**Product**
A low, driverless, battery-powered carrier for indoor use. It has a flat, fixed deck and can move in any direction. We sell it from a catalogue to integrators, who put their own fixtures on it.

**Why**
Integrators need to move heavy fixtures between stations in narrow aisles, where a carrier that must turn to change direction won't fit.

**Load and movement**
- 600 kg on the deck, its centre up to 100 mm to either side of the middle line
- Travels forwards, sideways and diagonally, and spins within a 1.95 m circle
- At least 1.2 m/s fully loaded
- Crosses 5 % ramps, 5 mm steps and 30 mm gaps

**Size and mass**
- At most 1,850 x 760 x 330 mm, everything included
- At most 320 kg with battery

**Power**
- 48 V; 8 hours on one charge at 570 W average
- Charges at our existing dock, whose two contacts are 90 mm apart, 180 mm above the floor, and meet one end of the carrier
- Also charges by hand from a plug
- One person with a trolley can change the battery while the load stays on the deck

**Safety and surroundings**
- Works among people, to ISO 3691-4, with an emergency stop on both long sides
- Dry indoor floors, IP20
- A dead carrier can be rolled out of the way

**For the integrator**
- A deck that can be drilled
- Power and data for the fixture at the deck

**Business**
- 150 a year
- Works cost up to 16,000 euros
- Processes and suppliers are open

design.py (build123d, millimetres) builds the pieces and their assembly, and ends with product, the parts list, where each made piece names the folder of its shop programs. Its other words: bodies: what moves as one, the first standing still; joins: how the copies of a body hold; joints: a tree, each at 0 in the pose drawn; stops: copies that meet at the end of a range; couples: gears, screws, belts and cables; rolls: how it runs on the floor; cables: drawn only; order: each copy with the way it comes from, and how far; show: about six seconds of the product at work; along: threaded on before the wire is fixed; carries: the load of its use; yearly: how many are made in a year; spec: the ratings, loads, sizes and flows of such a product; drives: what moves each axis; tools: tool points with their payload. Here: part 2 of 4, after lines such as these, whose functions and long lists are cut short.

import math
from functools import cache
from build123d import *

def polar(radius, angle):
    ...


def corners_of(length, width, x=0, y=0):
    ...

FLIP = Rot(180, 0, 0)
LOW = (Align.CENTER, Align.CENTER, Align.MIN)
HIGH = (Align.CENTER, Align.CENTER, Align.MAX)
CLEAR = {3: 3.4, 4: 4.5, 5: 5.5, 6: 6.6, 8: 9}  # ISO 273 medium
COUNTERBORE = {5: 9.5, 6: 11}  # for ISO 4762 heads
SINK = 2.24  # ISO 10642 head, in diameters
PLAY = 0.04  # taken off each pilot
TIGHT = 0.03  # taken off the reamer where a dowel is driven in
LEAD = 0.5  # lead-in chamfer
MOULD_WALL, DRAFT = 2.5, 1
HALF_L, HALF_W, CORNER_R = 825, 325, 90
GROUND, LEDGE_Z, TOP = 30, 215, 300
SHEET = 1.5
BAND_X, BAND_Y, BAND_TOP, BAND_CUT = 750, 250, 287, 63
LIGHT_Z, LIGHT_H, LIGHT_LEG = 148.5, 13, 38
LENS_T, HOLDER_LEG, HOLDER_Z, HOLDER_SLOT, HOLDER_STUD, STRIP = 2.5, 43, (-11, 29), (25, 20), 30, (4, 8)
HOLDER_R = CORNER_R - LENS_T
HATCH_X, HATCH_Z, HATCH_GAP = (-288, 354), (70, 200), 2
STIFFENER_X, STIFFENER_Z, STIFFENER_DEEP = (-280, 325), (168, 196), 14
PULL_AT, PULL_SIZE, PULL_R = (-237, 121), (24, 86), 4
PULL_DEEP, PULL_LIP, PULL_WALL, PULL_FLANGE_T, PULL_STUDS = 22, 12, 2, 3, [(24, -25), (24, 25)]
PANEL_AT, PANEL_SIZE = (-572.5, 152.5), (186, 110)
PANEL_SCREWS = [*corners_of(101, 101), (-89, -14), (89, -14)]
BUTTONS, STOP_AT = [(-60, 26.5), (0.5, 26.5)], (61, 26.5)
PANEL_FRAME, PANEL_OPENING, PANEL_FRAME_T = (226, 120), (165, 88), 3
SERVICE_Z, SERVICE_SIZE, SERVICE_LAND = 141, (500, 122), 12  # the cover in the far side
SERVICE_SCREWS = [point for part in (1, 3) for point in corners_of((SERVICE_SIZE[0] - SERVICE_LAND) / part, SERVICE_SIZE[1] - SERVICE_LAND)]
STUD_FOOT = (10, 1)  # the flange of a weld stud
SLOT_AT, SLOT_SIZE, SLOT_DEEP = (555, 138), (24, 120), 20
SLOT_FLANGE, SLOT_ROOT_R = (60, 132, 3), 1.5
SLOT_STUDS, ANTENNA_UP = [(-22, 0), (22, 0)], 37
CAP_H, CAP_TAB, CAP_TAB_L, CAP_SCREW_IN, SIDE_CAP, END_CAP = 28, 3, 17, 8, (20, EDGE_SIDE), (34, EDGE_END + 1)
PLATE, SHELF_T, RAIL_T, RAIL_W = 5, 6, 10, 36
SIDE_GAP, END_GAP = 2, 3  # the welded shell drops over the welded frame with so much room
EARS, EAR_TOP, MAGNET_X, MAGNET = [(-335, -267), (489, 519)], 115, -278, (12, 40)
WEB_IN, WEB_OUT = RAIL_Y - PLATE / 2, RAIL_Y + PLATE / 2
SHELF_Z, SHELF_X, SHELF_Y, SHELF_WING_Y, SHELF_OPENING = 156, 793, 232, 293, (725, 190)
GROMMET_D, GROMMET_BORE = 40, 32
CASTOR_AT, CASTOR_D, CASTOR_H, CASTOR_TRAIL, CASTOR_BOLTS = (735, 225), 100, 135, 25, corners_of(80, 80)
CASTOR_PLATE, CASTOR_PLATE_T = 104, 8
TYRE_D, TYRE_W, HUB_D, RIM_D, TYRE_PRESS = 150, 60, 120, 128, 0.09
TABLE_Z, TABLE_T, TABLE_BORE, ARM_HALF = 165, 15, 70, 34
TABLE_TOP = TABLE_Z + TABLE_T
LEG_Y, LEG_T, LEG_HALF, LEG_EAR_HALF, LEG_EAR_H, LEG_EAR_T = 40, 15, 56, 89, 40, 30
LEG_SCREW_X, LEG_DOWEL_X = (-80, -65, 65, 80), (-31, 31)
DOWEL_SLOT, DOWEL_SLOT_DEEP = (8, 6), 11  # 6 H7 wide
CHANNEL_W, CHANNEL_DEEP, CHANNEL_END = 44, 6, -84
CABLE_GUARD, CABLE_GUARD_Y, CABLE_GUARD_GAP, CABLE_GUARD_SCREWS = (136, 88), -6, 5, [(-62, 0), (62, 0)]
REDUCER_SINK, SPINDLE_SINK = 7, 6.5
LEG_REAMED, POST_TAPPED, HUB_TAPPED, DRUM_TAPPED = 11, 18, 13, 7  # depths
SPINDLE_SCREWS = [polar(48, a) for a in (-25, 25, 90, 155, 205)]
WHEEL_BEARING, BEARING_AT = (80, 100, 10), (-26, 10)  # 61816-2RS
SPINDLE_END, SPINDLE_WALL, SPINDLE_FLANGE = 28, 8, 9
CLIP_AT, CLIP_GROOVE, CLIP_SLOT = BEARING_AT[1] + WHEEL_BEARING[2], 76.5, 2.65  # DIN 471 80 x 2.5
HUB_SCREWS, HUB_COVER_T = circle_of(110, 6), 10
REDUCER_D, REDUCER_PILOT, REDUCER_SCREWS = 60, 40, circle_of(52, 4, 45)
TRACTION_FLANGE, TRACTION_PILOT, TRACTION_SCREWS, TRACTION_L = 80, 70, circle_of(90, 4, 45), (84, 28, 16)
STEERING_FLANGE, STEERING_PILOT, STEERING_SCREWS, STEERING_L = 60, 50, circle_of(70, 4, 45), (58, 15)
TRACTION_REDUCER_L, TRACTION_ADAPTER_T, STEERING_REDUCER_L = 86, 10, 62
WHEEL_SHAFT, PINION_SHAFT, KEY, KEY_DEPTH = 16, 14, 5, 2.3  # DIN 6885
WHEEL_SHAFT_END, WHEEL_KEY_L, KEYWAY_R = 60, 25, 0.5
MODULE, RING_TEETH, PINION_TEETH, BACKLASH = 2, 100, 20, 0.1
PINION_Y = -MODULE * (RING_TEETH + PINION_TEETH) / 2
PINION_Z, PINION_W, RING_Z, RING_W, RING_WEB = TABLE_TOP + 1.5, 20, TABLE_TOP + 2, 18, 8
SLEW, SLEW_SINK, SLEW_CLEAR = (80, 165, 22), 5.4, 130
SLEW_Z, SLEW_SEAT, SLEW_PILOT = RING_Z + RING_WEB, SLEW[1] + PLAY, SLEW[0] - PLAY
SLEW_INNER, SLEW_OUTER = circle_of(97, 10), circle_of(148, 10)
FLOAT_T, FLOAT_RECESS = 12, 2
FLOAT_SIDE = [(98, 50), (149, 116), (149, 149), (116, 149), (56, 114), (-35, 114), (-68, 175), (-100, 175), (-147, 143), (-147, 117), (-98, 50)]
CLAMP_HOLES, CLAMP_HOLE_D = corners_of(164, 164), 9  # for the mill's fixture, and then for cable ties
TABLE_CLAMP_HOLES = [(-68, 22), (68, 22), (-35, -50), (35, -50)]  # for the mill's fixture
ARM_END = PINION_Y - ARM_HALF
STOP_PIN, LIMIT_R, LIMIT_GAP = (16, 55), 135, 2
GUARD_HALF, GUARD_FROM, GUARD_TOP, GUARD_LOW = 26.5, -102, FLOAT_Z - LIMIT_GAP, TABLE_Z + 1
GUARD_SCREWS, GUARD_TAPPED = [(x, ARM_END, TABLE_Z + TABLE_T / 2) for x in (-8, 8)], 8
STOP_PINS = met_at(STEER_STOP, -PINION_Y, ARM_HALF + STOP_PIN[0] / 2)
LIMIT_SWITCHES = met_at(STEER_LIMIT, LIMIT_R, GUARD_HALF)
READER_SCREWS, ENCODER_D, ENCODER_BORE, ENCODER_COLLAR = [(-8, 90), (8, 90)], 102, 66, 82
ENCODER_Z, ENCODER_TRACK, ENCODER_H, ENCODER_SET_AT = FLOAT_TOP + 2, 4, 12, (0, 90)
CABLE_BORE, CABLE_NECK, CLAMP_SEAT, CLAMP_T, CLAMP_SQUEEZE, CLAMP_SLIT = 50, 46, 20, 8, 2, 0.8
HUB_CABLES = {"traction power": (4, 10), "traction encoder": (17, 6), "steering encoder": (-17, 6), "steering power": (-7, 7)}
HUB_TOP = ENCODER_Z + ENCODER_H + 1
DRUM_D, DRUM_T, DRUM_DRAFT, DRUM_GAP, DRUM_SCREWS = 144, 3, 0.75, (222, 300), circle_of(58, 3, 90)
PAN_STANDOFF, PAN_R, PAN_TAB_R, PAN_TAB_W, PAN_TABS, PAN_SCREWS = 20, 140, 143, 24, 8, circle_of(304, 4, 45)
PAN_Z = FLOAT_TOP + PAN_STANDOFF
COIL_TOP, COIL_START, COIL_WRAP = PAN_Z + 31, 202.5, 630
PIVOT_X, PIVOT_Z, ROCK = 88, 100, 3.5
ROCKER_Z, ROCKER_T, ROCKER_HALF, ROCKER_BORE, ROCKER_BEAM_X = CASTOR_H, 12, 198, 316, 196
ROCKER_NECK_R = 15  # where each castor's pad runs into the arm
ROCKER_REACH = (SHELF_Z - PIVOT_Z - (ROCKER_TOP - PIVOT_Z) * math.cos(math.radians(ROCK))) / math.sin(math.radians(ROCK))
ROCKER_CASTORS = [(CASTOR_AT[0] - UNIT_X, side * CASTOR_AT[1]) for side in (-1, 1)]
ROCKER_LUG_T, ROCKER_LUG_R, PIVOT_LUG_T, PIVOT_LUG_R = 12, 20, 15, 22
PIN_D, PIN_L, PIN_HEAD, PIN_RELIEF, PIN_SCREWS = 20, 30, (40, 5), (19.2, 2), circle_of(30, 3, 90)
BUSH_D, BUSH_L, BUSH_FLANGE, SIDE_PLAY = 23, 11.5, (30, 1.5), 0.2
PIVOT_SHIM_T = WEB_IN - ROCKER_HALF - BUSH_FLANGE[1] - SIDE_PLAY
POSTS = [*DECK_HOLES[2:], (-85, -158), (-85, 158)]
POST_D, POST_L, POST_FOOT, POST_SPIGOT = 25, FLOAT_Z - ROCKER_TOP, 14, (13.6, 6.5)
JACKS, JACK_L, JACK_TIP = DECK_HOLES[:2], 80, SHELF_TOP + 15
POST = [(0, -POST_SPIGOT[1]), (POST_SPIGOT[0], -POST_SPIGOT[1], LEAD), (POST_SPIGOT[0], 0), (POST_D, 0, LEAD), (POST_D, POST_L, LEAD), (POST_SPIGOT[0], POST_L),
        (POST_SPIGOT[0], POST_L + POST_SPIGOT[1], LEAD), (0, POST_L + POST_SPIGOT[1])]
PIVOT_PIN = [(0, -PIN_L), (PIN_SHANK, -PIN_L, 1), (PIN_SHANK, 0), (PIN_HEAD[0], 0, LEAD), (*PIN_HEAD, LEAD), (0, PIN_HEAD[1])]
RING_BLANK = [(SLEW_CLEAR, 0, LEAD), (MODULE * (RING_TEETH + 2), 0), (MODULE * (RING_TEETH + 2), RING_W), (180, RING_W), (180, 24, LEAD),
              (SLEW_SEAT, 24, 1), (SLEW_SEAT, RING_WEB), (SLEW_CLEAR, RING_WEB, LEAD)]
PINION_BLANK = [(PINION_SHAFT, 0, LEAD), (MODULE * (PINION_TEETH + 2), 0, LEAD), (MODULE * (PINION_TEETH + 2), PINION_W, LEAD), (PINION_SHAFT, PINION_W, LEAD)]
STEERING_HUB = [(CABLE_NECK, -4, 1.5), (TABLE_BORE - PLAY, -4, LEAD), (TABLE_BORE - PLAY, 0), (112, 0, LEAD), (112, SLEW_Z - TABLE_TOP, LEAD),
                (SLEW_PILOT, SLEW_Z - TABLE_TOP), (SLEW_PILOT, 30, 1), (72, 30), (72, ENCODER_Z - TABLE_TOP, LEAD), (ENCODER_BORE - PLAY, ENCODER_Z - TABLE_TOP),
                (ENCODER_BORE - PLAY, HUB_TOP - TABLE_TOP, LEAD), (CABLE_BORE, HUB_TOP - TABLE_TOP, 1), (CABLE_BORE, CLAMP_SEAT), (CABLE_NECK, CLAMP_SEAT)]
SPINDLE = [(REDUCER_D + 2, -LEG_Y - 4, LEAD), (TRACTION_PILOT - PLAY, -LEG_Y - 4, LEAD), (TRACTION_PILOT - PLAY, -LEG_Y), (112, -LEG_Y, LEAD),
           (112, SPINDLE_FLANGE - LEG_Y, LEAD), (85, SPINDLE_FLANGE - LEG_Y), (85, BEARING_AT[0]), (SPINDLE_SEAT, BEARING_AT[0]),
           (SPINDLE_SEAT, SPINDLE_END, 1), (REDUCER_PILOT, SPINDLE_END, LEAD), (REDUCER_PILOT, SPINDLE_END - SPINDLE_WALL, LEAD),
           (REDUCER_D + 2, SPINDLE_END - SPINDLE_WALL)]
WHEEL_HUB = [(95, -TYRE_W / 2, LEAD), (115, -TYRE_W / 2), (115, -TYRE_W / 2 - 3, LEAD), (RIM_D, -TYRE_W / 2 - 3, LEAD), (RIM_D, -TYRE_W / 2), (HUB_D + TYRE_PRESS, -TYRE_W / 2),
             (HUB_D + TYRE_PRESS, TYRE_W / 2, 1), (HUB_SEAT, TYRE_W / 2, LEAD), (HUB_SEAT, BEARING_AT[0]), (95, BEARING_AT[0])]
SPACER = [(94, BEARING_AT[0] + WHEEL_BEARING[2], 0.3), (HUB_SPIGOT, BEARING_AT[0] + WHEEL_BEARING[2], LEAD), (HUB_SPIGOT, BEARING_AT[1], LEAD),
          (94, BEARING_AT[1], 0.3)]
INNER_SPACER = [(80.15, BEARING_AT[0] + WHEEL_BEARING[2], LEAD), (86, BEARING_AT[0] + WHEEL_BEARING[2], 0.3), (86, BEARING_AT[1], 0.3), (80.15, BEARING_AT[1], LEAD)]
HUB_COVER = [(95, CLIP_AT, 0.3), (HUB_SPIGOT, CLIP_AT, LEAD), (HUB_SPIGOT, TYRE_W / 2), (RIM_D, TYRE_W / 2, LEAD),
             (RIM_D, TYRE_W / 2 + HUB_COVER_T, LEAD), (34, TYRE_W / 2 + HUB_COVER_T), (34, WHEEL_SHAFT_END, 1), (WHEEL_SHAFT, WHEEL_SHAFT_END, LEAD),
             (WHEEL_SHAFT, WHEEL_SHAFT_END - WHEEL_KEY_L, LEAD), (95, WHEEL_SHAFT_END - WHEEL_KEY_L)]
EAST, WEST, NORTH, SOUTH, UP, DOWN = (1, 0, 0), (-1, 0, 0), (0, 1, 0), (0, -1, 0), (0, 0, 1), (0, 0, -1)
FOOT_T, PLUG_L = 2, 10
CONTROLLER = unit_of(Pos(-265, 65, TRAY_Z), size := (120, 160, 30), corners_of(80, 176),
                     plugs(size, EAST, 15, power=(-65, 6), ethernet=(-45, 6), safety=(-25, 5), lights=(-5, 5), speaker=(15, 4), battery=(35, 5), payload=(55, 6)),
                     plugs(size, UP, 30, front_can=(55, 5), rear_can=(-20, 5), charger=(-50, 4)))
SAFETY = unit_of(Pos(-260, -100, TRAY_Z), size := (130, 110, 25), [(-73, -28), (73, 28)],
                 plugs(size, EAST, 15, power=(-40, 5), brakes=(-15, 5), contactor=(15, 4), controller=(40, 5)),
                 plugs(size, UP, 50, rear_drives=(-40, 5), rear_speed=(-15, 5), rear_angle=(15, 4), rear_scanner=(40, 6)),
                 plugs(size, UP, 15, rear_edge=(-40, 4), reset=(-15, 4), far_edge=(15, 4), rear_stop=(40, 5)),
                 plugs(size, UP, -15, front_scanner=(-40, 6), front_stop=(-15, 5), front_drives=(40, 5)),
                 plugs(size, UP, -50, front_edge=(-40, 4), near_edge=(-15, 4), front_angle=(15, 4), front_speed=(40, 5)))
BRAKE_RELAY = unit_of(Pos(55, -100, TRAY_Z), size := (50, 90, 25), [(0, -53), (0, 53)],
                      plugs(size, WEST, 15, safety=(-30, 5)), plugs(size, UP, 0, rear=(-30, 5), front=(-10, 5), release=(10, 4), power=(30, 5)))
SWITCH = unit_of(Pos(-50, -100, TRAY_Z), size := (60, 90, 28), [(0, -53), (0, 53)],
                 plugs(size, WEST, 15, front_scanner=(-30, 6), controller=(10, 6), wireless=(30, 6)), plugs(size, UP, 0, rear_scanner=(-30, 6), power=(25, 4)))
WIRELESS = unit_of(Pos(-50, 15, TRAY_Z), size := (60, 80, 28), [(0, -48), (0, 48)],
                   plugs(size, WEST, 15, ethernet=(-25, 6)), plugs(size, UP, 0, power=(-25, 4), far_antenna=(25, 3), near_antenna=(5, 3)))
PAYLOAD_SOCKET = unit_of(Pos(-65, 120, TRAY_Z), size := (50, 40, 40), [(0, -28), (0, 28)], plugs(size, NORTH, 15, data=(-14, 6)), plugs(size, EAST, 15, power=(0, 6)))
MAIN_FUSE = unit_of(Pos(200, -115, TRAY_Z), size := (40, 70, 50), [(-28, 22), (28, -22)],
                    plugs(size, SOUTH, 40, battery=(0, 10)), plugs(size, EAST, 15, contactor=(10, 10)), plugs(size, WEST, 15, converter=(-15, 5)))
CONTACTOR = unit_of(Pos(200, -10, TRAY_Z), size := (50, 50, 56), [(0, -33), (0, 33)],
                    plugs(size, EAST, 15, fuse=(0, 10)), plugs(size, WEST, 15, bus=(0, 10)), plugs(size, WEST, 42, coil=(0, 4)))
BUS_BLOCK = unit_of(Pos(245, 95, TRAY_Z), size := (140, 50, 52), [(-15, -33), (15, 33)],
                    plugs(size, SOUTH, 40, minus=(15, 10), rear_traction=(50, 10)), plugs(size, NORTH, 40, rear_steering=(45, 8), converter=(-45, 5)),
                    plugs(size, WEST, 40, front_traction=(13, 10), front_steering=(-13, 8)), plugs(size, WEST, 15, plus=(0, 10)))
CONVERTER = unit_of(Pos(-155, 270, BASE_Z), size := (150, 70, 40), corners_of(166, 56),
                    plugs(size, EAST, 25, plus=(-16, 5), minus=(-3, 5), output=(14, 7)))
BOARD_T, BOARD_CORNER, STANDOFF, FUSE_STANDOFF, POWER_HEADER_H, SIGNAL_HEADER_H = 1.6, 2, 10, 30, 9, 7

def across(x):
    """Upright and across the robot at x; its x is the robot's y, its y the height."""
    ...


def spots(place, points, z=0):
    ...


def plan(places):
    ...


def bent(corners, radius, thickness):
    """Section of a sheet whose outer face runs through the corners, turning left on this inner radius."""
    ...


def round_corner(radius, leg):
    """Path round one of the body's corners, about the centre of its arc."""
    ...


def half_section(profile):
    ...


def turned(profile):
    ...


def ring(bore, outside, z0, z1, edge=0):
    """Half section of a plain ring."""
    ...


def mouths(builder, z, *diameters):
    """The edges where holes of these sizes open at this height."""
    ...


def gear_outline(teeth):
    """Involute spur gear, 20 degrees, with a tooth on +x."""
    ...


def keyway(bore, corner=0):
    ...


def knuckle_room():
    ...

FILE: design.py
def make_hatch():
    with BuildPart() as hatch:
        with BuildSketch():
            with Locations((HATCH_X[0] + HATCH_GAP, HATCH_Z[0] + HATCH_GAP / 2)):
                RectangleRounded(HATCH_X[1] - HATCH_X[0] - 2 * HATCH_GAP, HATCH_Z[1] - HATCH_Z[0] - HATCH_GAP, 3, align=(Align.MIN, Align.MIN))
            add(knuckle_room(), mode=Mode.SUBTRACT)
            with Locations(PULL_AT):
                RectangleRounded(*PULL_SIZE, PULL_R, mode=Mode.SUBTRACT)
        extrude(amount=SHEET)
    return hatch.part


def make_pull_cup():
    """Behind the hatch's opening; four fingers go in and hook under its front edge."""
    length, height = PULL_SIZE[0] + PULL_LIP, PULL_SIZE[1]
    with BuildPart() as cup:
        with BuildSketch():
            with Locations((-PULL_LIP / 2, 0)):
                RectangleRounded(length + 2 * PULL_WALL, height + 2 * PULL_WALL, PULL_R + PULL_WALL)
        extrude(amount=-PULL_DEEP - PULL_WALL)
        with BuildSketch():
            RectangleRounded(PULL_STUDS[0][0] + 9, height - 16, PULL_R, align=(Align.MIN, Align.CENTER))
        extrude(amount=-PULL_FLANGE_T)
        with BuildSketch():
            with Locations((-PULL_LIP / 2, 0)):
                RectangleRounded(length, height, PULL_R)
        extrude(amount=-PULL_DEEP, mode=Mode.SUBTRACT)
        with Locations(*PULL_STUDS):
            CounterBoreHole(CLEAR[4] / 2, STUD_FOOT[0] / 2 + 0.5, STUD_FOOT[1])
    return cup.part


STIFFENER = [(0, STIFFENER_DEEP), (0, 0), (STIFFENER_Z[1] - STIFFENER_Z[0], 0), (STIFFENER_Z[1] - STIFFENER_Z[0], STIFFENER_DEEP)]


def make_hatch_stiffener():
    with BuildPart() as channel:
        extrude(bent(STIFFENER, SHEET, SHEET), STIFFENER_X[1] - STIFFENER_X[0], dir=UP)
    return channel.part


def make_control_panel():
    with BuildPart() as panel:
        with BuildSketch():
            RectangleRounded(*PANEL_SIZE, 7)
            with Locations(*PANEL_SCREWS):
                Circle(CLEAR[3] / 2, mode=Mode.SUBTRACT)
            with Locations(*BUTTONS):
                Circle(25.2 / 2, mode=Mode.SUBTRACT)
            with Locations(STOP_AT):
                Circle(22.3 / 2, mode=Mode.SUBTRACT)  # IEC 60947-5-1 D22
        extrude(amount=SHEET)
    return panel.part


def make_panel_frame():
    """A doubler, spot-welded behind the opening; the panel is screwed to it."""
    with BuildPart() as frame:
        with BuildSketch():
            RectangleRounded(*PANEL_FRAME, 5)
            RectangleRounded(*PANEL_OPENING, 2, mode=Mode.SUBTRACT)
            with Locations(*PANEL_SCREWS):
                Circle(3 / 2, mode=Mode.SUBTRACT)
        extrude(amount=PANEL_FRAME_T)
    return frame.part


def make_service_cover():
    """Opens the far bay: the 24 V fuses, the converter and the charging contactor."""
    with BuildPart() as cover:
        with BuildSketch():
            RectangleRounded(*SERVICE_SIZE, 7)
            with Locations(*SERVICE_SCREWS):
                Circle(CLEAR[3] / 2, mode=Mode.SUBTRACT)
        extrude(amount=SHEET)
    return cover.part


def make_service_frame():
    with BuildPart() as frame:
        with BuildSketch():
            RectangleRounded(*[size + 20 for size in SERVICE_SIZE], 5)
            RectangleRounded(*[size - 2 * SERVICE_LAND for size in SERVICE_SIZE], 5, mode=Mode.SUBTRACT)
            with Locations(*SERVICE_SCREWS):
                Circle(3 / 2, mode=Mode.SUBTRACT)
        extrude(amount=PANEL_FRAME_T)
    return frame.part


DIFFUSER, HOLDER = round_corner(CORNER_R, LIGHT_LEG - 0.3), round_corner(HOLDER_R, HOLDER_LEG)


def holder_ears(along):
    """On the skin's inner face, so far to each side of the corner's arc."""
    return [across(CORNER_R - SHEET) * Pos(-along, HOLDER_SLOT[1]), Rot(0, 0, 90) * across(CORNER_R - SHEET) * Pos(along, HOLDER_SLOT[1])]


def make_diffuser():
    """Opal; cemented on the holder, it fills the skin's slot flush."""
    with BuildPart() as diffuser:
        extrude(bent(DIFFUSER, CORNER_R - LENS_T, LENS_T), LIGHT_H / 2 - 0.3, both=True)
    return diffuser.part


def make_light_holder():
    """Clear; it lies on the flanges of two studs behind the slot, and carries the light strip on its back."""
    with BuildPart() as holder:
        extrude(Pos(0, 0, HOLDER_Z[0]) * bent(HOLDER, HOLDER_R - LENS_T, LENS_T), HOLDER_Z[1] - HOLDER_Z[0], dir=UP)
        with BuildSketch(*holder_ears(HOLDER_SLOT[0])):
            SlotOverall(22, CLEAR[4])
        extrude(amount=-2 * LENS_T, mode=Mode.SUBTRACT)
    return holder.part


def root_of(builder, z):
    """The edges along which a wall stands on the flange's face at this height."""
    return builder.faces().filter_by(Plane.XY).filter_by_position(Axis.Z, z, z)[0].inner_wires()[0].edges()


def pocket_hollow():
    with BuildPart() as hollow:
        with BuildSketch():
            RectangleRounded(*SLOT_SIZE, 1.5)
        extrude(amount=-SLOT_DEEP, taper=DRAFT)
        fillet(hollow.edges().group_by(Axis.Z)[0], 1)
        Box(*SLOT_FLANGE, align=LOW)
        fillet(root_of(hollow, 0), SLOT_ROOT_R + MOULD_WALL)  # behind the skin, the wall turns evenly into the flange
        split(bisect_by=Plane.XY, keep=Keep.BOTTOM)
        with Locations(*SLOT_STUDS):
            Cylinder(STUD_FOOT[0] / 2 + 0.5, STUD_FOOT[1], align=HIGH)
    return hollow.part


def make_antenna_pocket():
    with BuildPart() as pocket:
        with BuildSketch():
            RectangleRounded(SLOT_SIZE[0] + 2 * MOULD_WALL, SLOT_SIZE[1] + 2 * MOULD_WALL, 1.5 + MOULD_WALL)
        extrude(amount=-SLOT_DEEP - MOULD_WALL, taper=DRAFT)
        fillet(pocket.edges().group_by(Axis.Z)[0], 3)
        with BuildSketch():
            RectangleRounded(*SLOT_FLANGE[:2], 5)
        extrude(amount=-SLOT_FLANGE[2])
        fillet(root_of(pocket, -SLOT_FLANGE[2]), SLOT_ROOT_R)
        add(pocket_hollow(), mode=Mode.SUBTRACT)
        with Locations(*SLOT_STUDS):
            Hole(CLEAR[4] / 2)
        with Locations((0, ANTENNA_UP)):
            Hole(6.5 / 2)
    return pocket.part


def cap_body(length, height, wall=0):
    """The outside of an edge's cap, or its hollow; x runs away from the edge, z out from the skin."""
    with BuildPart() as body:
        with BuildSketch():
            with Locations((length / 2, 0)):
                Rectangle(length - 2 * wall, CAP_H - 2 * wall)
        extrude(amount=height - wall, taper=DRAFT)
        fillet(body.edges().group_by(Axis.Z)[-1].sort_by(Axis.X)[-1], 8 - wall)
        back = body.faces().sort_by(Axis.X)[0].edges().sort_by(Axis.Z)[1:] if wall else []
        fillet([*body.faces().sort_by(Axis.Z)[-1].edges().filter_by(Axis.X), *back], 3.5 - wall)
    return body.part


def edge_cap(length, height):
    with BuildPart() as cap:
        add(cap_body(length, height))
        with Locations((length - 2, 0)):
            Box(CAP_TAB_L + 2, CAP_H - 8, CAP_TAB, align=(Align.MIN, Align.CENTER, Align.MIN))
        add(cap_body(length, height, MOULD_WALL), mode=Mode.SUBTRACT)
        with Locations((length + CAP_SCREW_IN, 0)):
            Hole(CLEAR[4] / 2)
    return cap.part


def make_side_cap():
    return edge_cap(*SIDE_CAP)


def make_end_cap():
    return edge_cap(*END_CAP)


# ---------------------------------------------------------------- drive unit

def make_rocker():
    """A horseshoe round the steering gear, with a pad for each castor; its nose and its shoulders are the stops."""
    (castor_x, castor_y), (post_x, post_y), half = ROCKER_CASTORS[1], POSTS[3], CASTOR_PLATE / 2
    nose, shoulder, tail = PIVOT_X + ROCKER_REACH, PIVOT_X - ROCKER_REACH, post_x - 17
    neck = (castor_x - half, ROCKER_HALF)
    at_neck = lambda vertex: math.dist((vertex.X, abs(vertex.Y)), neck) < 0.01
    side = [(ROCKER_BEAM_X, castor_y - half - 25), (nose, castor_y - half), (nose, castor_y + half), (castor_x - half, castor_y + half), neck,
            (shoulder, ROCKER_HALF), (shoulder, SHELF_OPENING[1] - 4), (tail, post_y + 14), (tail, post_y - 18), (0, post_y - 18)]
    with BuildPart() as rocker:
        with BuildSketch() as outline:
            Polygon(*side, *[(x, -y) for x, y in side[::-1]], align=None)
            Circle(ROCKER_BORE / 2, mode=Mode.SUBTRACT)
            fillet(outline.vertices().filter_by(at_neck, reverse=True), 4)
            fillet(outline.vertices().filter_by(at_neck), ROCKER_NECK_R)
            for d, points in ((POST_FOOT, POSTS), (64, ROCKER_CASTORS), (8, [at for castor in ROCKER_CASTORS for at in plan(spots(Pos(*castor), CASTOR_BOLTS))])):
                with Locations(*points):
                    Circle(d / 2, mode=Mode.SUBTRACT)
        extrude(amount=ROCKER_T)
    return rocker.part


def make_rocker_lug():
    """About the pivot, +x toward the nose. Its weld ends short of the rocker's neck; it is cut back behind, where the traction motor swings past."""
    top = ROCKER_Z - PIVOT_Z
    with BuildPart() as lug:
        with BuildSketch():
            Circle(ROCKER_LUG_R)
            Polygon((ROCKER_LUG_R, top), (-63, top), (-63, top - 4), (-ROCKER_LUG_R, 8), (-ROCKER_LUG_R, 0), (ROCKER_LUG_R, 0), align=None)
            Circle(BUSH_D / 2, mode=Mode.SUBTRACT)
        extrude(amount=ROCKER_LUG_T)
    return lug.part


def make_pivot_pin():
    with BuildPart() as pin:
        revolve(half_section(PIVOT_PIN), Axis.Z)
        revolve(half_section(ring(PIN_RELIEF[0], PIN_D + 1, -PIN_RELIEF[1], 0)), Axis.Z, mode=Mode.SUBTRACT)  # the grinding wheel runs out here
        with Locations(*PIN_SCREWS):
            Hole(CLEAR[5] / 2)
    return pin.part


def make_rocker_post():
    with BuildPart() as post:
        revolve(half_section(POST), Axis.Z)
        with Locations((0, 0, POST[0][1]), (0, 0, POST[-1][1])):
            Hole(8 / 2, POST_TAPPED)
    return post.part


def make_floating_plate():
    """Stands on the rocker's four posts, and carries the slewing ring."""
    with BuildPart() as plate:
        with BuildSketch() as outline:
            Polygon(*FLOAT_SIDE, *[(x, -y) for x, y in FLOAT_SIDE[::-1]], align=None)
            fillet(outline.vertices(), 12)
            Circle(SLEW_CLEAR / 2, mode=Mode.SUBTRACT)
            for d, points in ((POST_FOOT, POSTS), (10, JACKS), (CLEAR[5], SLEW_OUTER), (STOP_PIN[0] - TIGHT, STOP_PINS), (8, LIMIT_SWITCHES), (4, READER_SCREWS + PAN_SCREWS),
                              (CLAMP_HOLE_D, CLAMP_HOLES)):
                with Locations(*points):
                    Circle(d / 2, mode=Mode.SUBTRACT)
        extrude(amount=FLOAT_T)
        Cylinder(SLEW_SEAT / 2, FLOAT_RECESS, align=LOW, mode=Mode.SUBTRACT)  # centres the slewing ring
        chamfer(mouths(plate, 0, SLEW_SEAT), LEAD)
    return plate.part


PAN_TAB = [(PAN_R - 4, 0), (PAN_TAB_R + SHEET, 0), (PAN_TAB_R + SHEET, COIL_TOP - PAN_Z)]
PAN_TAB_AT = [Rot(0, 0, COIL_START + 360 * k / PAN_TABS) for k in range(PAN_TABS)]


def pan_floor():
    with BuildSketch() as floor:
        Circle(PAN_R)
        with PolarLocations(math.hypot(*PAN_SCREWS[0]) - 10, len(PAN_SCREWS), 45):
            SlotCenterToCenter(20, 16)
        Circle(DRUM_D / 2 + 2.5, mode=Mode.SUBTRACT)
        with Locations(*PAN_SCREWS, polar(PAN_R - 12, COIL_START - COIL_WRAP)):  # the last takes the tie that holds the coil's outer end
            Circle(CLEAR[4] / 2, mode=Mode.SUBTRACT)
    return floor.sketch


def make_cable_pan():
    """The motor cables lie on it in a coil, which winds up and opens like a clock's spring as the wheel steers; its tabs fence them in."""
    with BuildPart() as pan:
        extrude(pan_floor(), SHEET, dir=UP)
        for turn in PAN_TAB_AT:
            extrude(turn * Location(Plane.XZ) * bent(PAN_TAB, SHEET, SHEET), PAN_TAB_W / 2, both=True)
    return pan.part


def make_cable_drum():
    """Turns with the steering hub. The cables leave through the gap in its wall and are tied to it, so they bend and never twist."""
    inside, height = DRUM_D - 2 * DRUM_T, COIL_TOP - HUB_TOP
    lean = 2 * height * math.tan(math.radians(DRUM_DRAFT))
    with BuildPart() as drum:
        revolve(half_section([(CABLE_BORE, 0), (DRUM_D, 0), (DRUM_D - lean, height), (inside + lean, height), (inside, DRUM_T), (CABLE_BORE, DRUM_T, 1)]), Axis.Z)
        fillet(mouths(drum, DRUM_T, inside), 1)
        with BuildSketch(Plane.XY.offset(DRUM_T)):
            Polygon((0, 0), *[polar(DRUM_D, angle) for angle in DRUM_GAP], align=None)
        extrude(amount=height, taper=-DRAFT, mode=Mode.SUBTRACT)
        with Locations(*DRUM_SCREWS):
            Hole(CLEAR[3] / 2)
        with Locations(*[polar(inside / 2 - 6, angle) for angle in (COIL_START, COIL_START + 12)]):  # for two ties
            Hole(5 / 2)
    return drum.part


def make_ring_gear():
    with BuildPart() as gear:
        extrude(gear_outline(RING_TEETH), RING_BLANK[4][1], dir=UP)
        revolve(half_section(RING_BLANK), Axis.Z, mode=Mode.INTERSECT)
        with Locations(*SLEW_OUTER):
            Hole(5 / 2)
    return gear.part


def make_pinion():
    with BuildPart() as pinion:
        extrude(gear_outline(PINION_TEETH), PINION_W, dir=UP)
        revolve(half_section(PINION_BLANK), Axis.Z, mode=Mode.INTERSECT)
        extrude(keyway(PINION_SHAFT, KEYWAY_R), PINION_W, mode=Mode.SUBTRACT)
    return pinion.part


def make_steering_hub():
    with BuildPart() as hub:
        revolve(half_section(STEERING_HUB), Axis.Z)
        with Locations(*SLEW_INNER):
            Hole(CLEAR[5] / 2)
        with Locations(*spots(Location(), DRUM_SCREWS, HUB_TOP - TABLE_TOP)):
            Hole(3 / 2, DRUM_TAPPED)
    return hub.part


TABLE_LEG_SCREWS = [(x, LEG_Y + LEG_EAR_T / 2) for x in LEG_SCREW_X]
TABLE_DOWELS = [(x, LEG_Y + LEG_EAR_T / 2) for x in LEG_DOWEL_X]
TABLE_REDUCER_SCREWS = [(x, y + PINION_Y) for x, y in REDUCER_SCREWS]


TABLE_END = LEG_Y + LEG_EAR_T


def dowel_slot():
    """The leg's first dowel places it in a reamed hole; the second only clocks it, in this slot, so any leg fits any turntable."""
    with BuildSketch() as slot:
        with Locations(TABLE_DOWELS[1]):
            SlotOverall(*DOWEL_SLOT)
    return slot.sketch


def make_turntable():
    """The wheel leg hangs from its wide end; the steering gear hangs from its arm, which also meets the stop pins."""
    with BuildPart() as table:
        with BuildSketch() as outline:
            side = [(ARM_HALF, ARM_END), (ARM_HALF, -72), (LEG_EAR_HALF + 1, 25), (LEG_EAR_HALF + 1, TABLE_END)]  # the wide end's corners pass 2 inside the stop pins
            Polygon(*side, *[(-x, y) for x, y in side[::-1]], align=None)
            fillet(outline.vertices(), 10)
            for d, points in ((TABLE_BORE, [(0, 0)]), (REDUCER_PILOT, [(0, PINION_Y)]), (5, SLEW_INNER), (6, TABLE_DOWELS[:1]), (8, TABLE_LEG_SCREWS), (4, CABLE_GUARD_SCREWS),
                              (CLEAR[6], TABLE_CLAMP_HOLES)):
                with Locations(*points):
                    Circle(d / 2, mode=Mode.SUBTRACT)
        extrude(amount=TABLE_T)
        with BuildSketch():
            with Locations((0, CHANNEL_END)):  # the motor cables lie in this channel
                RectangleRounded(CHANNEL_W, 2 * TABLE_END - CHANNEL_END, 8, align=(Align.CENTER, Align.MIN))
        extrude(amount=CHANNEL_DEEP, mode=Mode.SUBTRACT)
        extrude(dowel_slot(), DOWEL_SLOT_DEEP, dir=UP, mode=Mode.SUBTRACT)
        with Locations(*spots(Location(), TABLE_REDUCER_SCREWS, TABLE_T)):
            CounterBoreHole(CLEAR[5] / 2, COUNTERBORE[5] / 2, REDUCER_SINK)
        with Locations(*[Location((x, y, z - TABLE_Z), (90, 0, 0)) for x, y, z in GUARD_SCREWS]):
            Hole(4 / 2, GUARD_TAPPED)
        chamfer(mouths(table, TABLE_T, TABLE_BORE) + mouths(table, 0, REDUCER_PILOT), LEAD)
    return table.part


GUARD_TO = ARM_END + 3  # where its sides end
GUARD_SIDES = [(GUARD_HALF, TABLE_TOP), (GUARD_HALF, GUARD_TOP), (-GUARD_HALF, GUARD_TOP), (-GUARD_HALF, TABLE_TOP)]
GUARD_BACK = [(GUARD_FROM, GUARD_TOP), (ARM_END - SHEET, GUARD_TOP), (ARM_END - SHEET, GUARD_LOW)]


def make_pinion_guard():
    """A hood that stands on the steering arm and keeps fingers and cables out of the mesh; its top is the limit switches' target."""
    with BuildPart() as guard:
        extrude(Plane.XZ.offset(-GUARD_FROM) * bent(GUARD_SIDES, SHEET, SHEET), GUARD_FROM - GUARD_TO, dir=SOUTH)
        extrude(Plane.YZ * bent(GUARD_BACK, SHEET, SHEET), GUARD_HALF - 2 * SHEET, both=True)
        with Locations(*[Location(at, (90, 0, 0)) for at in GUARD_SCREWS]):
            Hole(CLEAR[4] / 2, SHEET + 1)
    return guard.part


def make_cable_guard():
    """Shuts the turntable's channel over the tyre; the motor cables lie on it."""
    with BuildPart() as guard:
        with BuildSketch():
            with Locations((0, CABLE_GUARD_Y)):
                RectangleRounded(*CABLE_GUARD, 8)
            with Locations(*CABLE_GUARD_SCREWS):
                Circle(CLEAR[4] / 2, mode=Mode.SUBTRACT)
        extrude(amount=SHEET)
    return guard.part


def make_cable_clamp():
    """A slit rubber bung; pushed down into the steering hub, it closes on the motor cables."""
    with BuildPart() as clamp:
        with BuildSketch():
            Circle((CABLE_BORE + CLAMP_SQUEEZE) / 2)
            with Locations((max(x for x, _ in HUB_CABLES.values()), 0)):
                Rectangle(CABLE_BORE, CLAMP_SLIT, align=(Align.MAX, Align.CENTER), mode=Mode.SUBTRACT)
            for x, d in HUB_CABLES.values():
                with Locations((x, 0)):
                    Circle(d / 2, mode=Mode.SUBTRACT)
        extrude(amount=CLAMP_T)
    return clamp.part


LEG_TOP = TABLE_Z - TYRE_D / 2


def leg_outline(top=LEG_TOP):
    with BuildSketch() as outline:
        side = [(LEG_HALF, GROUND - TYRE_D / 2), (LEG_HALF, LEG_TOP - LEG_EAR_H), (LEG_EAR_HALF, LEG_TOP - LEG_EAR_H), (LEG_EAR_HALF, top)]
        Polygon(*side, *[(-x, y) for x, y in side[::-1]], align=None)
        fillet(outline.vertices().group_by(Axis.Y)[1], 2)
        fillet(outline.vertices().group_by(Axis.Y)[0], 12)
        with Locations((0, LEG_TOP)):
            RectangleRounded(CHANNEL_W, 24, 8, mode=Mode.SUBTRACT)  # the traction motor's cables pass here
    return outline.sketch


def make_wheel_leg():
    """About the axle; the spindle sits on z = LEG_T. Four screws go up through its ears, so wheel, reducer and motor drop out under the robot as one."""
    with BuildPart() as leg:
        extrude(Pos(0, 0, LEG_T - LEG_EAR_T) * leg_outline(), LEG_EAR_T, dir=UP)
        with Locations((0, LEG_TOP - LEG_EAR_H - 3)):  # only the ears keep the full thickness; the motor and its cables need the rest
            Box(2 * LEG_EAR_HALF, TYRE_D, LEG_EAR_T, align=(Align.CENTER, Align.MAX, Align.MAX), mode=Mode.SUBTRACT)
            Box(CHANNEL_W + 2, TYRE_D, LEG_EAR_T, align=HIGH, mode=Mode.SUBTRACT)
        Hole(TRACTION_PILOT / 2)
        chamfer(mouths(leg, 0, TRACTION_PILOT) + mouths(leg, LEG_T, TRACTION_PILOT), LEAD)
        with Locations(*[Pos(*point) * FLIP for point in SPINDLE_SCREWS]):
            CounterBoreHole(CLEAR[6] / 2, COUNTERBORE[6] / 2, SPINDLE_SINK)
        for d, depth, xs in ((CLEAR[8], LEG_EAR_H + 1, LEG_SCREW_X), (6 - TIGHT, LEG_REAMED, LEG_DOWEL_X)):
            with Locations(*[Location((x, LEG_TOP, LEG_T - LEG_EAR_T / 2), (-90, 0, 0)) for x in xs]):
                Hole(d / 2, depth)
    return leg.part


def make_spindle():
    with BuildPart() as spindle:
        revolve(half_section(SPINDLE), Axis.Z)
        revolve(half_section(ring(CLIP_GROOVE, WHEEL_BEARING[0] + 1, CLIP_AT, CLIP_AT + CLIP_SLOT)), Axis.Z, mode=Mode.SUBTRACT)
        with Locations(*spots(Location(), SPINDLE_SCREWS, -LEG_Y)):
            Hole(6 / 2, SPINDLE_FLANGE + 1)
        with Locations(*spots(Location(), REDUCER_SCREWS, SPINDLE_END)):
            Hole(CLEAR[5] / 2, SPINDLE_WALL + 1)
    return spindle.part


def make_wheel_hub():
    with BuildPart() as hub:
        revolve(half_section(WHEEL_HUB), Axis.Z)
        with Locations(*spots(Location(), HUB_SCREWS, TYRE_W / 2)):
            Hole(5 / 2, HUB_TAPPED)
    return hub.part


def make_bearing_spacer():
    return turned(SPACER)


def make_inner_spacer():
    return turned(INNER_SPACER)


def make_hub_cover():
    """Takes the reducer's torque to the hub, and shuts in the tyre and the bearings' outer rings."""
    with BuildPart() as cover:
        revolve(half_section(HUB_COVER), Axis.Z)
        extrude(keyway(WHEEL_SHAFT), WHEEL_SHAFT_END, mode=Mode.SUBTRACT)
        with Locations(*HUB_SCREWS):
            Hole(CLEAR[5] / 2)
    return cover.part


# ---------------------------------------------------------------- bought: fasteners

# ISO 4762 screws are class 12.9; all screws of the drive units, rockers and castors go in with medium thread locker, and the jack screws have a nylon patch
SCREWS = {
    "Deck screw": ("ISO10642", 8, 16), "Centre screw": ("ISO10642", 5, 16), "Seam screw": ("ISO10642", 4, 12), "Cover screw": ("ISO7380", 3, 5),
    "Band screw": ("ISO7380", 5, 8), "Skin screw": ("ISO7380", 5, 10), "Panel screw": ("ISO7380", 3, 5), "Cap screw": ("ISO7380", 4, 8),
    "Castor bolt": ("ISO4762", 8, 20), "Post screw": ("ISO4762", 8, 25), "Pin screw": ("ISO4762", 5, 16), "Jack screw": ("ISO4762", 10, JACK_L), "Runner screw": ("ISO7380", 4, 10),
    "Tray screw": ("ISO7380", 4, 8), "Unit screw": ("ISO7380", 4, 6), "Board screw": ("ISO7380", 3, 6), "Speaker screw": ("ISO7380", 3, 6),
    "Driver screw": ("ISO4762", 4, 8), "Battery screw": ("ISO4762", 5, 8), "Scanner screw": ("ISO4762", 5, 16), "Charging plate screw": ("ISO4762", 5, 10),
    "Reducer screw": ("ISO4762", 5, 16), "Hub screw": ("ISO4762", 5, 20), "Spindle screw": ("ISO4762", 6, 16), "Traction motor screw": ("ISO4762", 6, 16),
    "Leg screw": ("ISO4762", 8, 55), "Steering motor screw": ("ISO4762", 4, 12), "Steering reducer screw": ("ISO4762", 5, 16), "Pinion screw": ("ISO7380", 5, 12),
    "Outer ring screw": ("ISO4762", 5, 40), "Inner ring screw": ("ISO4762", 5, 35), "Reader screw": ("ISO4762", 4, 20), "Guard screw": ("ISO7380", 4, 8),
    "Cable guard screw": ("ISO7380", 4, 16), "Pan screw": ("ISO7380", 4, 8), "Drum screw": ("ISO7380", 3, 8), "Service screw": ("ISO7380", 3, 5),
}
CAP_HEAD = {4: (7, 3), 5: (8.5, 4), 6: (10, 5), 8: (13, 6), 10: (16, 8)}  # diameter, key
BUTTON_HEAD = {3: (5.7, 2), 4: (7.6, 2.5), 5: (9.5, 3), 8: (14, 5)}


@cache
def make_screw(name):
    standard, d, length = SCREWS[name]
    if standard == "ISO4762":
        (head, key), top = CAP_HEAD[d], d
        crown = [(d, 0), (head, 0), (head, top, d / 12)]
    elif standard == "ISO7380":
        (head, key), top = BUTTON_HEAD[d], 0.55 * d
        crown = [(d, 0), (head, 0), (head, 0.15 * top), (0.88 * head, 0.45 * top), (0.7 * head, 0.76 * top), (0.5 * head, top)]
    else:
        key, top = BUTTON_HEAD[d][1], 0
        crown = [(d, (1 - SINK) * d / 2), (SINK * d, 0)]
    with BuildPart() as screw:
        revolve(half_section([(0, -length), (d, -length, d / 10), *crown, (0, top)]), Axis.Z)
        with BuildSketch(Plane.XY.offset(top)):
            RegularPolygon(key / 2, 6, major_radius=False)
        extrude(amount=-(0.55 if standard == "ISO4762" else 0.36) * d, mode=Mode.SUBTRACT)
    return screw.part

@cache
def make_nut(d, across_flats, height, flange=0):
    with BuildPart() as nut:
        with BuildSketch():
            RegularPolygon(across_flats / 2, 6, major_radius=False)
        extrude(amount=height)
        if flange:
            Cylinder(flange / 2, height / 5, align=LOW)
        Hole(d / 2)
    return nut.part


POST_WASHER_T, PINION_WASHER_T, DOWEL_L, LEVELLER_L, SET_SCREW_L = 4, 1.2, 20, 45, 8


def make_hatch_magnet():
    """A grub screw with a magnet in its tip, which is set until the hatch lies flush on it."""
    with BuildPart() as screw:
        revolve(half_section(ring(0, MAGNET[0], 0, MAGNET[1], LEAD)), Axis.Z)
        with BuildSketch(Plane.XY.offset(MAGNET[1])):
            RegularPolygon(3, 6, major_radius=False)
        extrude(amount=-8, mode=Mode.SUBTRACT)
    return screw.part


def make_skin_shim():
    """Dropped over the skin screw's shank, in the thickness that fills the gap."""
    with BuildPart() as shim:
        with BuildSketch():
            RectangleRounded(25, 25, 3)
            with Locations((0, -10)):
                SlotCenterToCenter(20, 5.4, rotation=90, mode=Mode.SUBTRACT)
        extrude(amount=SIDE_GAP)
    return shim.part


def make_out_stop():
    """Its head meets a lug on the battery while the battery's weight still lies on the runners; it is unscrewed by hand once a trolley stands ready."""
    return turned([(0, -12), (8, -12, 0.8), (8, 0), (30, 0, 0.6), (30, 6, 0.6), (0, 6)])


def make_post_washer():
    return turned(ring(8.4, 23, 0, POST_WASHER_T))


def make_pinion_washer():
    return turned(ring(5.3, 20, 0, PINION_WASHER_T))


def make_pivot_bush():
    """Its flange stands on z = 0."""
    return turned([(PIN_D, BUSH_FLANGE[1] - BUSH_L, 0.3), (BUSH_D + 0.05, BUSH_FLANGE[1] - BUSH_L, 0.4), (BUSH_D + 0.05, 0), (BUSH_FLANGE[0], 0), BUSH_FLANGE,
                   (PIN_D, BUSH_FLANGE[1], 1)])


def make_pivot_shim():
    return turned(ring(PIN_D + 0.1, 28, 0, PIVOT_SHIM_T))


def make_guard_spacer():
    return turned(ring(4.3, 8, 0, CABLE_GUARD_GAP))


def make_stop_pin():
    return turned(ring(0, STOP_PIN[0], 0, STOP_PIN[1], 0.8))


def make_leg_dowel():
    return turned(ring(0, 6, 0, DOWEL_L, 0.6))


def make_levelling_stud():
    return turned(ring(0, 6, -LEVELLER_L, 0, 0.6))


def make_set_screw():
    with BuildPart() as screw:
        revolve(half_section([(0, -SET_SCREW_L), (4, -SET_SCREW_L, 0.5), (4, 0), (0, 0)]), Axis.Z)
        with BuildSketch():
            RegularPolygon(1, 6, major_radius=False)
        extrude(amount=-3, mode=Mode.SUBTRACT)
    return screw.part


def make_weld_stud():
    return turned([(0, 0), (STUD_FOOT[0], 0), STUD_FOOT, (4, STUD_FOOT[1]), (4, 10, 0.4), (0, 10)])


def make_clinch_nut():
    return turned([(4, -0.9), (5.4, -0.9), (5.4, 0), (7.9, 0), (7.9, 2), (4, 2)])


def spacer(d, across_flats, length, stud):
    with BuildPart() as piece:
        with BuildSketch():
            RegularPolygon(across_flats / 2, 6, major_radius=False)
        extrude(amount=length)
        Cylinder(d / 2, stud, align=HIGH)
        with Locations((0, 0, length)):
            Hole(d / 2, 2 * d)
    return piece.part


BAND_SPACER_L = BAND_Y - SHEET - WEB_OUT


def make_band_spacer():
    return spacer(5, 8, BAND_SPACER_L, 8)


def make_board_standoff():
    return spacer(3, 5.5, STANDOFF, 6)


def make_fuse_board_standoff():
    return spacer(3, 5.5, FUSE_STANDOFF, PLATE)


def make_pan_standoff():
    return spacer(4, 7, PAN_STANDOFF, 8)


def make_grommet():
    return turned([(GROMMET_BORE, -2, 1), (GROMMET_D + 7, -2, 0.8), (GROMMET_D + 7, 0), (GROMMET_D, 0), (GROMMET_D, PLATE), (GROMMET_D + 7, PLATE),
                   (GROMMET_D + 7, PLATE + 2, 0.8), (GROMMET_BORE, PLATE + 2, 1)])


def make_circlip():
    inner, lug, back, gap = CLIP_GROOVE / 2, 8.6, 7.4, 9.3
    with BuildPart() as clip:
        with BuildSketch():
            with Locations((0, 0.2 * back)):
                Circle(inner + 0.8 * back)
            with Locations((0, -inner / 2)):
                Rectangle(gap + 12, inner, align=(Align.CENTER, Align.MAX))
            Circle(inner + lug, mode=Mode.INTERSECT)
            Circle(inner, mode=Mode.SUBTRACT)
            Rectangle(gap, 2 * inner, align=(Align.CENTER, Align.MAX), mode=Mode.SUBTRACT)
            with Locations((-gap / 2 - 3, -inner - 4), (gap / 2 + 3, -inner - 4)):
                Circle(1.5, mode=Mode.SUBTRACT)
        extrude(amount=2.5)
    return clip.part


# ---------------------------------------------------------------- bought: drive unit

def outer_race(pitch, outside, width, ball):
    return [(pitch + 0.5, 0), (outside, 0, 0.6), (outside, width, 0.6), (pitch + 0.5, width), (pitch + 0.5, width / 2 + ball / 2),
            (pitch + ball + 0.2, width / 2), (pitch + 0.5, width / 2 - ball / 2)]


def inner_race(bore, pitch, width, ball):
    return [(bore, 0, 0.6), (pitch - 0.5, 0), (pitch - 0.5, width / 2 - ball / 2), (pitch + ball, width / 2), (pitch - 0.5, width / 2 + ball / 2),
            (pitch - 0.5, width), (bore, width, 0.6)]


def make_wheel_bearing_outer():
    return turned(outer_race(90, *WHEEL_BEARING[1:], 5))


def make_wheel_bearing_inner():
    return turned(inner_race(WHEEL_BEARING[0], 90, WHEEL_BEARING[2], 5))


def make_slewing_outer():
    with BuildPart() as race:
        revolve(half_section(outer_race(124, *SLEW[1:], 12)), Axis.Z)
        with Locations(*SLEW_OUTER):
            Hole(CLEAR[5] / 2)
    return race.part


def make_slewing_inner():
    with BuildPart() as race:
        revolve(half_section(inner_race(SLEW[0], 124, SLEW[2], 12)), Axis.Z)
        with Locations(*spots(Location(), SLEW_INNER, SLEW[2])):
            CounterBoreHole(CLEAR[5] / 2, 9.5 / 2, SLEW_SINK)
    return race.part


def make_tyre():
    return turned([(HUB_D, -TYRE_W / 2, 0.5), (TYRE_D - 12, -TYRE_W / 2), (TYRE_D - 3, 2 - TYRE_W / 2), (TYRE_D, 5 - TYRE_W / 2), (TYRE_D, TYRE_W / 2 - 5),
                   (TYRE_D - 3, TYRE_W / 2 - 2), (TYRE_D - 12, TYRE_W / 2), (HUB_D, TYRE_W / 2, 0.5)])


# Planetary reducers: the output's mounting face lies on z = 0, the shaft points to +z. front: thickness of the output bearing's wall
TRACTION_FACE = SPINDLE_END - SPINDLE_WALL
TRACTION_FRONT, STEERING_FRONT = 22, 14


def reducer_case(front, length):
    return [(25.1, 3), (25.1, -front), (49, -front), (49, -front - 19), (28.1, -front - 19), (28.1, -length), (REDUCER_D, -length, 0.5), (REDUCER_D, 0, 1),
            (REDUCER_PILOT - PLAY, 0), (REDUCER_PILOT - PLAY, 3, LEAD)]


def make_traction_reducer():
    """Its input flange centres and carries the motor."""
    with BuildPart() as case:
        revolve(half_section(reducer_case(TRACTION_FRONT, TRACTION_REDUCER_L)), Axis.Z)
        with BuildSketch(Plane.XY.offset(-TRACTION_REDUCER_L)):
            RectangleRounded(TRACTION_FLANGE, TRACTION_FLANGE, 4)
            Circle(20, mode=Mode.SUBTRACT)
            with Locations(*TRACTION_SCREWS):
                Circle(6 / 2, mode=Mode.SUBTRACT)
        extrude(amount=TRACTION_ADAPTER_T)
        with Locations(*REDUCER_SCREWS):
            Hole(5 / 2, 11)
        with Locations((0, 0, -TRACTION_REDUCER_L)):
            Hole(TRACTION_PILOT / 2, 3.5)
    return case.part


def make_steering_reducer():
    with BuildPart() as case:
        revolve(half_section(reducer_case(STEERING_FRONT, STEERING_REDUCER_L)), Axis.Z)
        with BuildSketch(Plane.XY.offset(-STEERING_REDUCER_L)):
            RectangleRounded(STEERING_FLANGE, STEERING_FLANGE, 4)
            Circle(20, mode=Mode.SUBTRACT)
        extrude(amount=12)
        with Locations(*REDUCER_SCREWS):
            Hole(5 / 2, 11)
        with Locations((0, 0, -STEERING_REDUCER_L)):
            Hole(STEERING_PILOT / 2, 3.5)
            with Locations(*STEERING_SCREWS):
                Hole(4 / 2, 9)
    return case.part


def reducer_output(front, shaft, key_at, key_l):
    """Planet carrier with its planets and its keyed shaft."""
    with BuildPart() as output:
        revolve(half_section([(0, -front - 7), (46, -front - 7), (46, -front - 0.1), (25, -front - 0.1), (25, 3), *shaft]), Axis.Z)
        with Locations((0, 0, -front - 7)):
            with PolarLocations(15.2, 3):
                Cylinder(9, 10, align=HIGH)
        with Locations((0, 0, key_at)):
            Box(shaft[-2][0] / 2 + 2, KEY - 0.02, key_l, align=(Align.MIN, Align.CENTER, Align.MIN))
    return output.part


def make_traction_output():
    end = WHEEL_SHAFT_END - TRACTION_FACE
    return reducer_output(TRACTION_FRONT, [(WHEEL_SHAFT - PLAY / 2, 3), (WHEEL_SHAFT - PLAY / 2, end, 1), (0, end)], end - WHEEL_KEY_L - 1.5, WHEEL_KEY_L)


PINION_SEAT = PINION_Z - TABLE_Z
PINION_SHAFT_END = PINION_SEAT + PINION_W - 0.5


def make_steering_output():
    with BuildPart() as output:
        add(reducer_output(STEERING_FRONT, [(20, 3), (20, PINION_SEAT), (PINION_SHAFT - PLAY / 2, PINION_SEAT),
                                            (PINION_SHAFT - PLAY / 2, PINION_SHAFT_END, 1), (0, PINION_SHAFT_END)], PINION_SEAT + 1.5, 16))
        with Locations((0, 0, PINION_SHAFT_END)):
            Hole(5 / 2, 14)
    return output.part


def reducer_input(front, length, bore, key):
    """Sun pinion, on the keyed coupling that takes the motor's shaft."""
    floor = -front - 22.5
    with BuildPart() as sun:
        revolve(half_section([(0, floor), (bore, floor), (bore, -length, LEAD), (28, -length), (28, -front - 18.9), (36, -front - 18.9), (36, -front - 17.1),
                              (12, -front - 17.1), (12, -front - 7.1), (0, -front - 7.1)]), Axis.Z)
        with Locations((0, 0, floor)):
            Box(bore / 2 + key / 2 - 0.2, key, length, align=(Align.MIN, Align.CENTER, Align.MAX), mode=Mode.SUBTRACT)
    return sun.part


def make_traction_sun():
    return reducer_input(TRACTION_FRONT, TRACTION_REDUCER_L - 4, 19, 6)


def make_steering_sun():
    return reducer_input(STEERING_FRONT, STEERING_REDUCER_L - 4, 14, 5)


# Servo motors: the flange's face lies on z = 0, the shaft points to +z; their cables plug in at the case
TRACTION_GLANDS = {name.split()[1]: ((x, 51, -66), UP, d) for name, (x, d) in HUB_CABLES.items() if name.startswith("traction")}
STEERING_GLANDS = {name.split()[1]: ((x, 38, -34), UP, d) for name, (x, d) in HUB_CABLES.items() if name.startswith("steering")}


def servo_case(flange, flange_t, pilot, screws, screw_d, length, shaft, glands):
    with BuildPart() as case:
        with BuildSketch():
            RectangleRounded(flange, flange, 4)
            with Locations(*screws):
                Circle(CLEAR[screw_d] / 2, mode=Mode.SUBTRACT)
        extrude(amount=-flange_t)
        with BuildSketch():
            Rectangle(flange, flange)
            with Locations(*corners_of(flange, flange)):  # room for the screws and their key
                RectangleRounded(0.38 * flange, 0.38 * flange, 0.08 * flange, mode=Mode.SUBTRACT)
        extrude(amount=-length)
        Cylinder((pilot - PLAY) / 2, 3, align=LOW)
        for (x, y, z), _, d in glands.values():
            with Locations((x, y + d / 2 + 3, z - 8)):
                Box(d + 6, y + d / 2 + 4 - flange / 2, -z * 0.15, align=(Align.CENTER, Align.MAX, Align.MAX))
            with Locations((x, y, z)):
                Cylinder(d / 2 + 2, 9, align=HIGH)
        revolve(half_section([(0, 4), (shaft + 0.1, 4), (shaft + 0.1, -14), (flange * 0.55, -14), (flange * 0.55, 10 - length), (shaft + 0.1, 10 - length),
                              (shaft + 0.1, -length - 1), (0, -length - 1)]), Axis.Z, mode=Mode.SUBTRACT)
    return case.part


def servo_rotor(flange, length, shaft, stickout, key, tail):
    with BuildPart() as rotor:
        revolve(half_section([(0, stickout), (shaft, stickout, 1), (shaft, -14.1), (flange * 0.55 - 1, -14.1), (flange * 0.55 - 1, 10.1 - length),
                              (shaft, 10.1 - length), *tail]), Axis.Z)
        with Locations((0, 0, 7)):
            Box(shaft / 2 + key / 2 - 0.5, key - 0.02, stickout - 9, align=(Align.MIN, Align.CENTER, Align.MIN))
    return rotor.part


def make_traction_motor():
    return servo_case(TRACTION_FLANGE, 8, TRACTION_PILOT, TRACTION_SCREWS, 6, TRACTION_L[0], 19, TRACTION_GLANDS)


def make_traction_rotor():
    disc = -TRACTION_L[0]
    return servo_rotor(TRACTION_FLANGE, TRACTION_L[0], 19, 35, 6,
                       [(19, disc - 1), (58, disc - 1), (58, disc - 6), (12, disc - 6), (12, 6 - sum(TRACTION_L)), (0, 6 - sum(TRACTION_L))])


def make_traction_brake():
    top, low = -TRACTION_L[0], -sum(TRACTION_L[:2])
    return turned([(60, top), (74, top, 1), (74, low, 1), (14, low), (14, top - 6.2), (60, top - 6.2)])


def encoder_cap(outside, top, length):
    return [(14, top), (outside, top), (outside, top - length, 2), (0, top - length), (0, top - length + 4), (14, top - length + 4)]


def make_traction_encoder():
    return turned(encoder_cap(56, -sum(TRACTION_L[:2]), TRACTION_L[2]))


def make_steering_motor():
    return servo_case(STEERING_FLANGE, 6, STEERING_PILOT, STEERING_SCREWS, 4, STEERING_L[0], 14, STEERING_GLANDS)


def make_steering_rotor():
    return servo_rotor(STEERING_FLANGE, STEERING_L[0], 14, 25, 5, [(14, 1 - STEERING_L[0]), (10, 1 - STEERING_L[0]), (10, 6 - sum(STEERING_L)), (0, 6 - sum(STEERING_L))])


def make_steering_encoder():
    return turned(encoder_cap(52, -STEERING_L[0], STEERING_L[1]))


READER_PLUGS = {"driver": ((-22, 78, 8), WEST, 4), "safety": ((-22, 62, 8), WEST, 4)}
LIMIT_SWITCH_L, LIMIT_PLUG = 30, ((-12, 0, 25), WEST, 4)
ENCODER_SETS = [Rot(0, 0, angle) * across(ENCODER_COLLAR / 2) * Pos(0, (ENCODER_TRACK + ENCODER_H) / 2) for angle in ENCODER_SET_AT]


def make_limit_switch():
    with BuildPart() as switch:
        revolve(half_section(ring(0, 8, 0, LIMIT_SWITCH_L, 0.6)), Axis.Z)
        with Locations(Plane(LIMIT_PLUG[0], z_dir=LIMIT_PLUG[1])):  # angled plug
            Cylinder(3, -LIMIT_PLUG[0][0], align=HIGH)
    return switch.part


def make_encoder_ring():
    """Two set screws in its collar fix it on the hub, at the steering's zero."""
    with BuildPart() as encoder:
        revolve(half_section([(ENCODER_BORE, 0, LEAD), (ENCODER_D, 0), (ENCODER_D, ENCODER_TRACK), (ENCODER_COLLAR, ENCODER_TRACK), (ENCODER_COLLAR, ENCODER_H, LEAD),
                              (ENCODER_BORE, ENCODER_H, LEAD)]), Axis.Z)
        with Locations(*ENCODER_SETS):
            Hole(4 / 2, SET_SCREW_L + 1)
    return encoder.part


def make_encoder_reader():
    with BuildPart() as reader:
        with Locations((0, ENCODER_D / 2 + 0.6, 0)):
            Box(28, 46, 12, align=(Align.CENTER, Align.MIN, Align.MIN))
        with Locations(*[Plane(tip, z_dir=out) for tip, out, _ in READER_PLUGS.values()]):
            Cylinder(3.5, 9, align=HIGH)
        with Locations(*READER_SCREWS):
            Hole(CLEAR[4] / 2)
    return reader.part


# Castor: the plate's top lies on z = 0, the wheels trail at +x
CASTOR_AXLE = Location((CASTOR_TRAIL, 0, CASTOR_D / 2 - CASTOR_H), (90, 0, 0))


def make_castor_plate():
    with BuildPart() as plate:
        with BuildSketch():
            RectangleRounded(CASTOR_PLATE, CASTOR_PLATE, 12)
            with Locations(*CASTOR_BOLTS):
                Circle(CLEAR[8] / 2, mode=Mode.SUBTRACT)
        extrude(amount=-CASTOR_PLATE_T)
        revolve(half_section([(0, -7), (60, -7), (60, -12), (66, -15), (60, -18), (60, -21), (0, -21)]), Axis.Z)
    return plate.part


def make_castor_fork():
    with BuildPart() as fork:
        revolve(half_section([(60.2, -9), (84, -9, 1), (84, -30, 4), (0, -30), (0, -21.2), (60.2, -21.2), (60.2, -18), (66.2, -15), (60.2, -12)]), Axis.Z)
        with BuildSketch(Plane.XZ):
            with Locations((CASTOR_TRAIL, CASTOR_D / 2 - CASTOR_H)):
                Circle(18)
            with Locations((0, -28)):
                Rectangle(66, 4)
            make_hull()
        extrude(amount=6, both=True)
        axle = [(0, -30), (26, -30), (26, -27.1), (17, -27.1), (17, 27.1), (26, 27.1), (26, 30), (0, 30)]
        add(CASTOR_AXLE * turned(axle))
    return fork.part


def make_castor_wheel():
    return turned([(17.1, 6.1), (40, 6.1), (42, 8), (78, 8), (80, 7), (CASTOR_D, 7, 2), (CASTOR_D, 30, 2), (80, 30), (76, 24), (44, 24), (40, 27), (17.1, 27)])


# ---------------------------------------------------------------- bought: electrics and fittings

def plug_shell(plug, length=PLUG_L + 1):
    """A keyed plug in its socket, as one sleeve that ends at the tip."""
    tip, way, d = plug
    return Plane(tip, z_dir=way).location * turned([(0, -length), (d + 6, -length), (d + 6, -length / 2), (d + 4, -length / 2), (d + 3, 0), (0, 0)])


def electrical_unit(unit, radius=3, fins=0):
    (length, width, height), screws = unit["size"], unit["screws"]
    with BuildPart() as case:
        with BuildSketch():
            RectangleRounded(length, width, radius)
        extrude(amount=height)
        for k in range(fins):
            with Locations((10 + 9 * k - length / 2, 0, height)):
                Box(4, width, 10, mode=Mode.SUBTRACT)
        with BuildSketch():
            RectangleRounded(max(length - 2 * radius, 2 * max(abs(x) for x, _ in screws) + 12), max(width - 2 * radius, 2 * max(abs(y) for _, y in screws) + 12), 3)
            with Locations(*screws):
                Circle(CLEAR[4] / 2, mode=Mode.SUBTRACT)
        extrude(amount=FOOT_T)
        add([plug_shell(plug, PLUG_L + (radius if radius > 3 else 1)) for plug in unit["plugs"].values()])
    return case.part


def make_navigation_controller():
    return electrical_unit(CONTROLLER, fins=7)


def make_safety_controller():
    return electrical_unit(SAFETY)


def make_brake_relay():
    return electrical_unit(BRAKE_RELAY)


def make_ethernet_switch():
    return electrical_unit(SWITCH)


def make_wireless_client():
    return electrical_unit(WIRELESS)


def make_payload_socket():
    return electrical_unit(PAYLOAD_SOCKET)


def make_main_fuse():
    return electrical_unit(MAIN_FUSE)


def make_main_contactor():
    return electrical_unit(CONTACTOR, radius=14)


def make_distribution_block():
    return electrical_unit(BUS_BLOCK)


def make_converter():
    return electrical_unit(CONVERTER, fins=15)
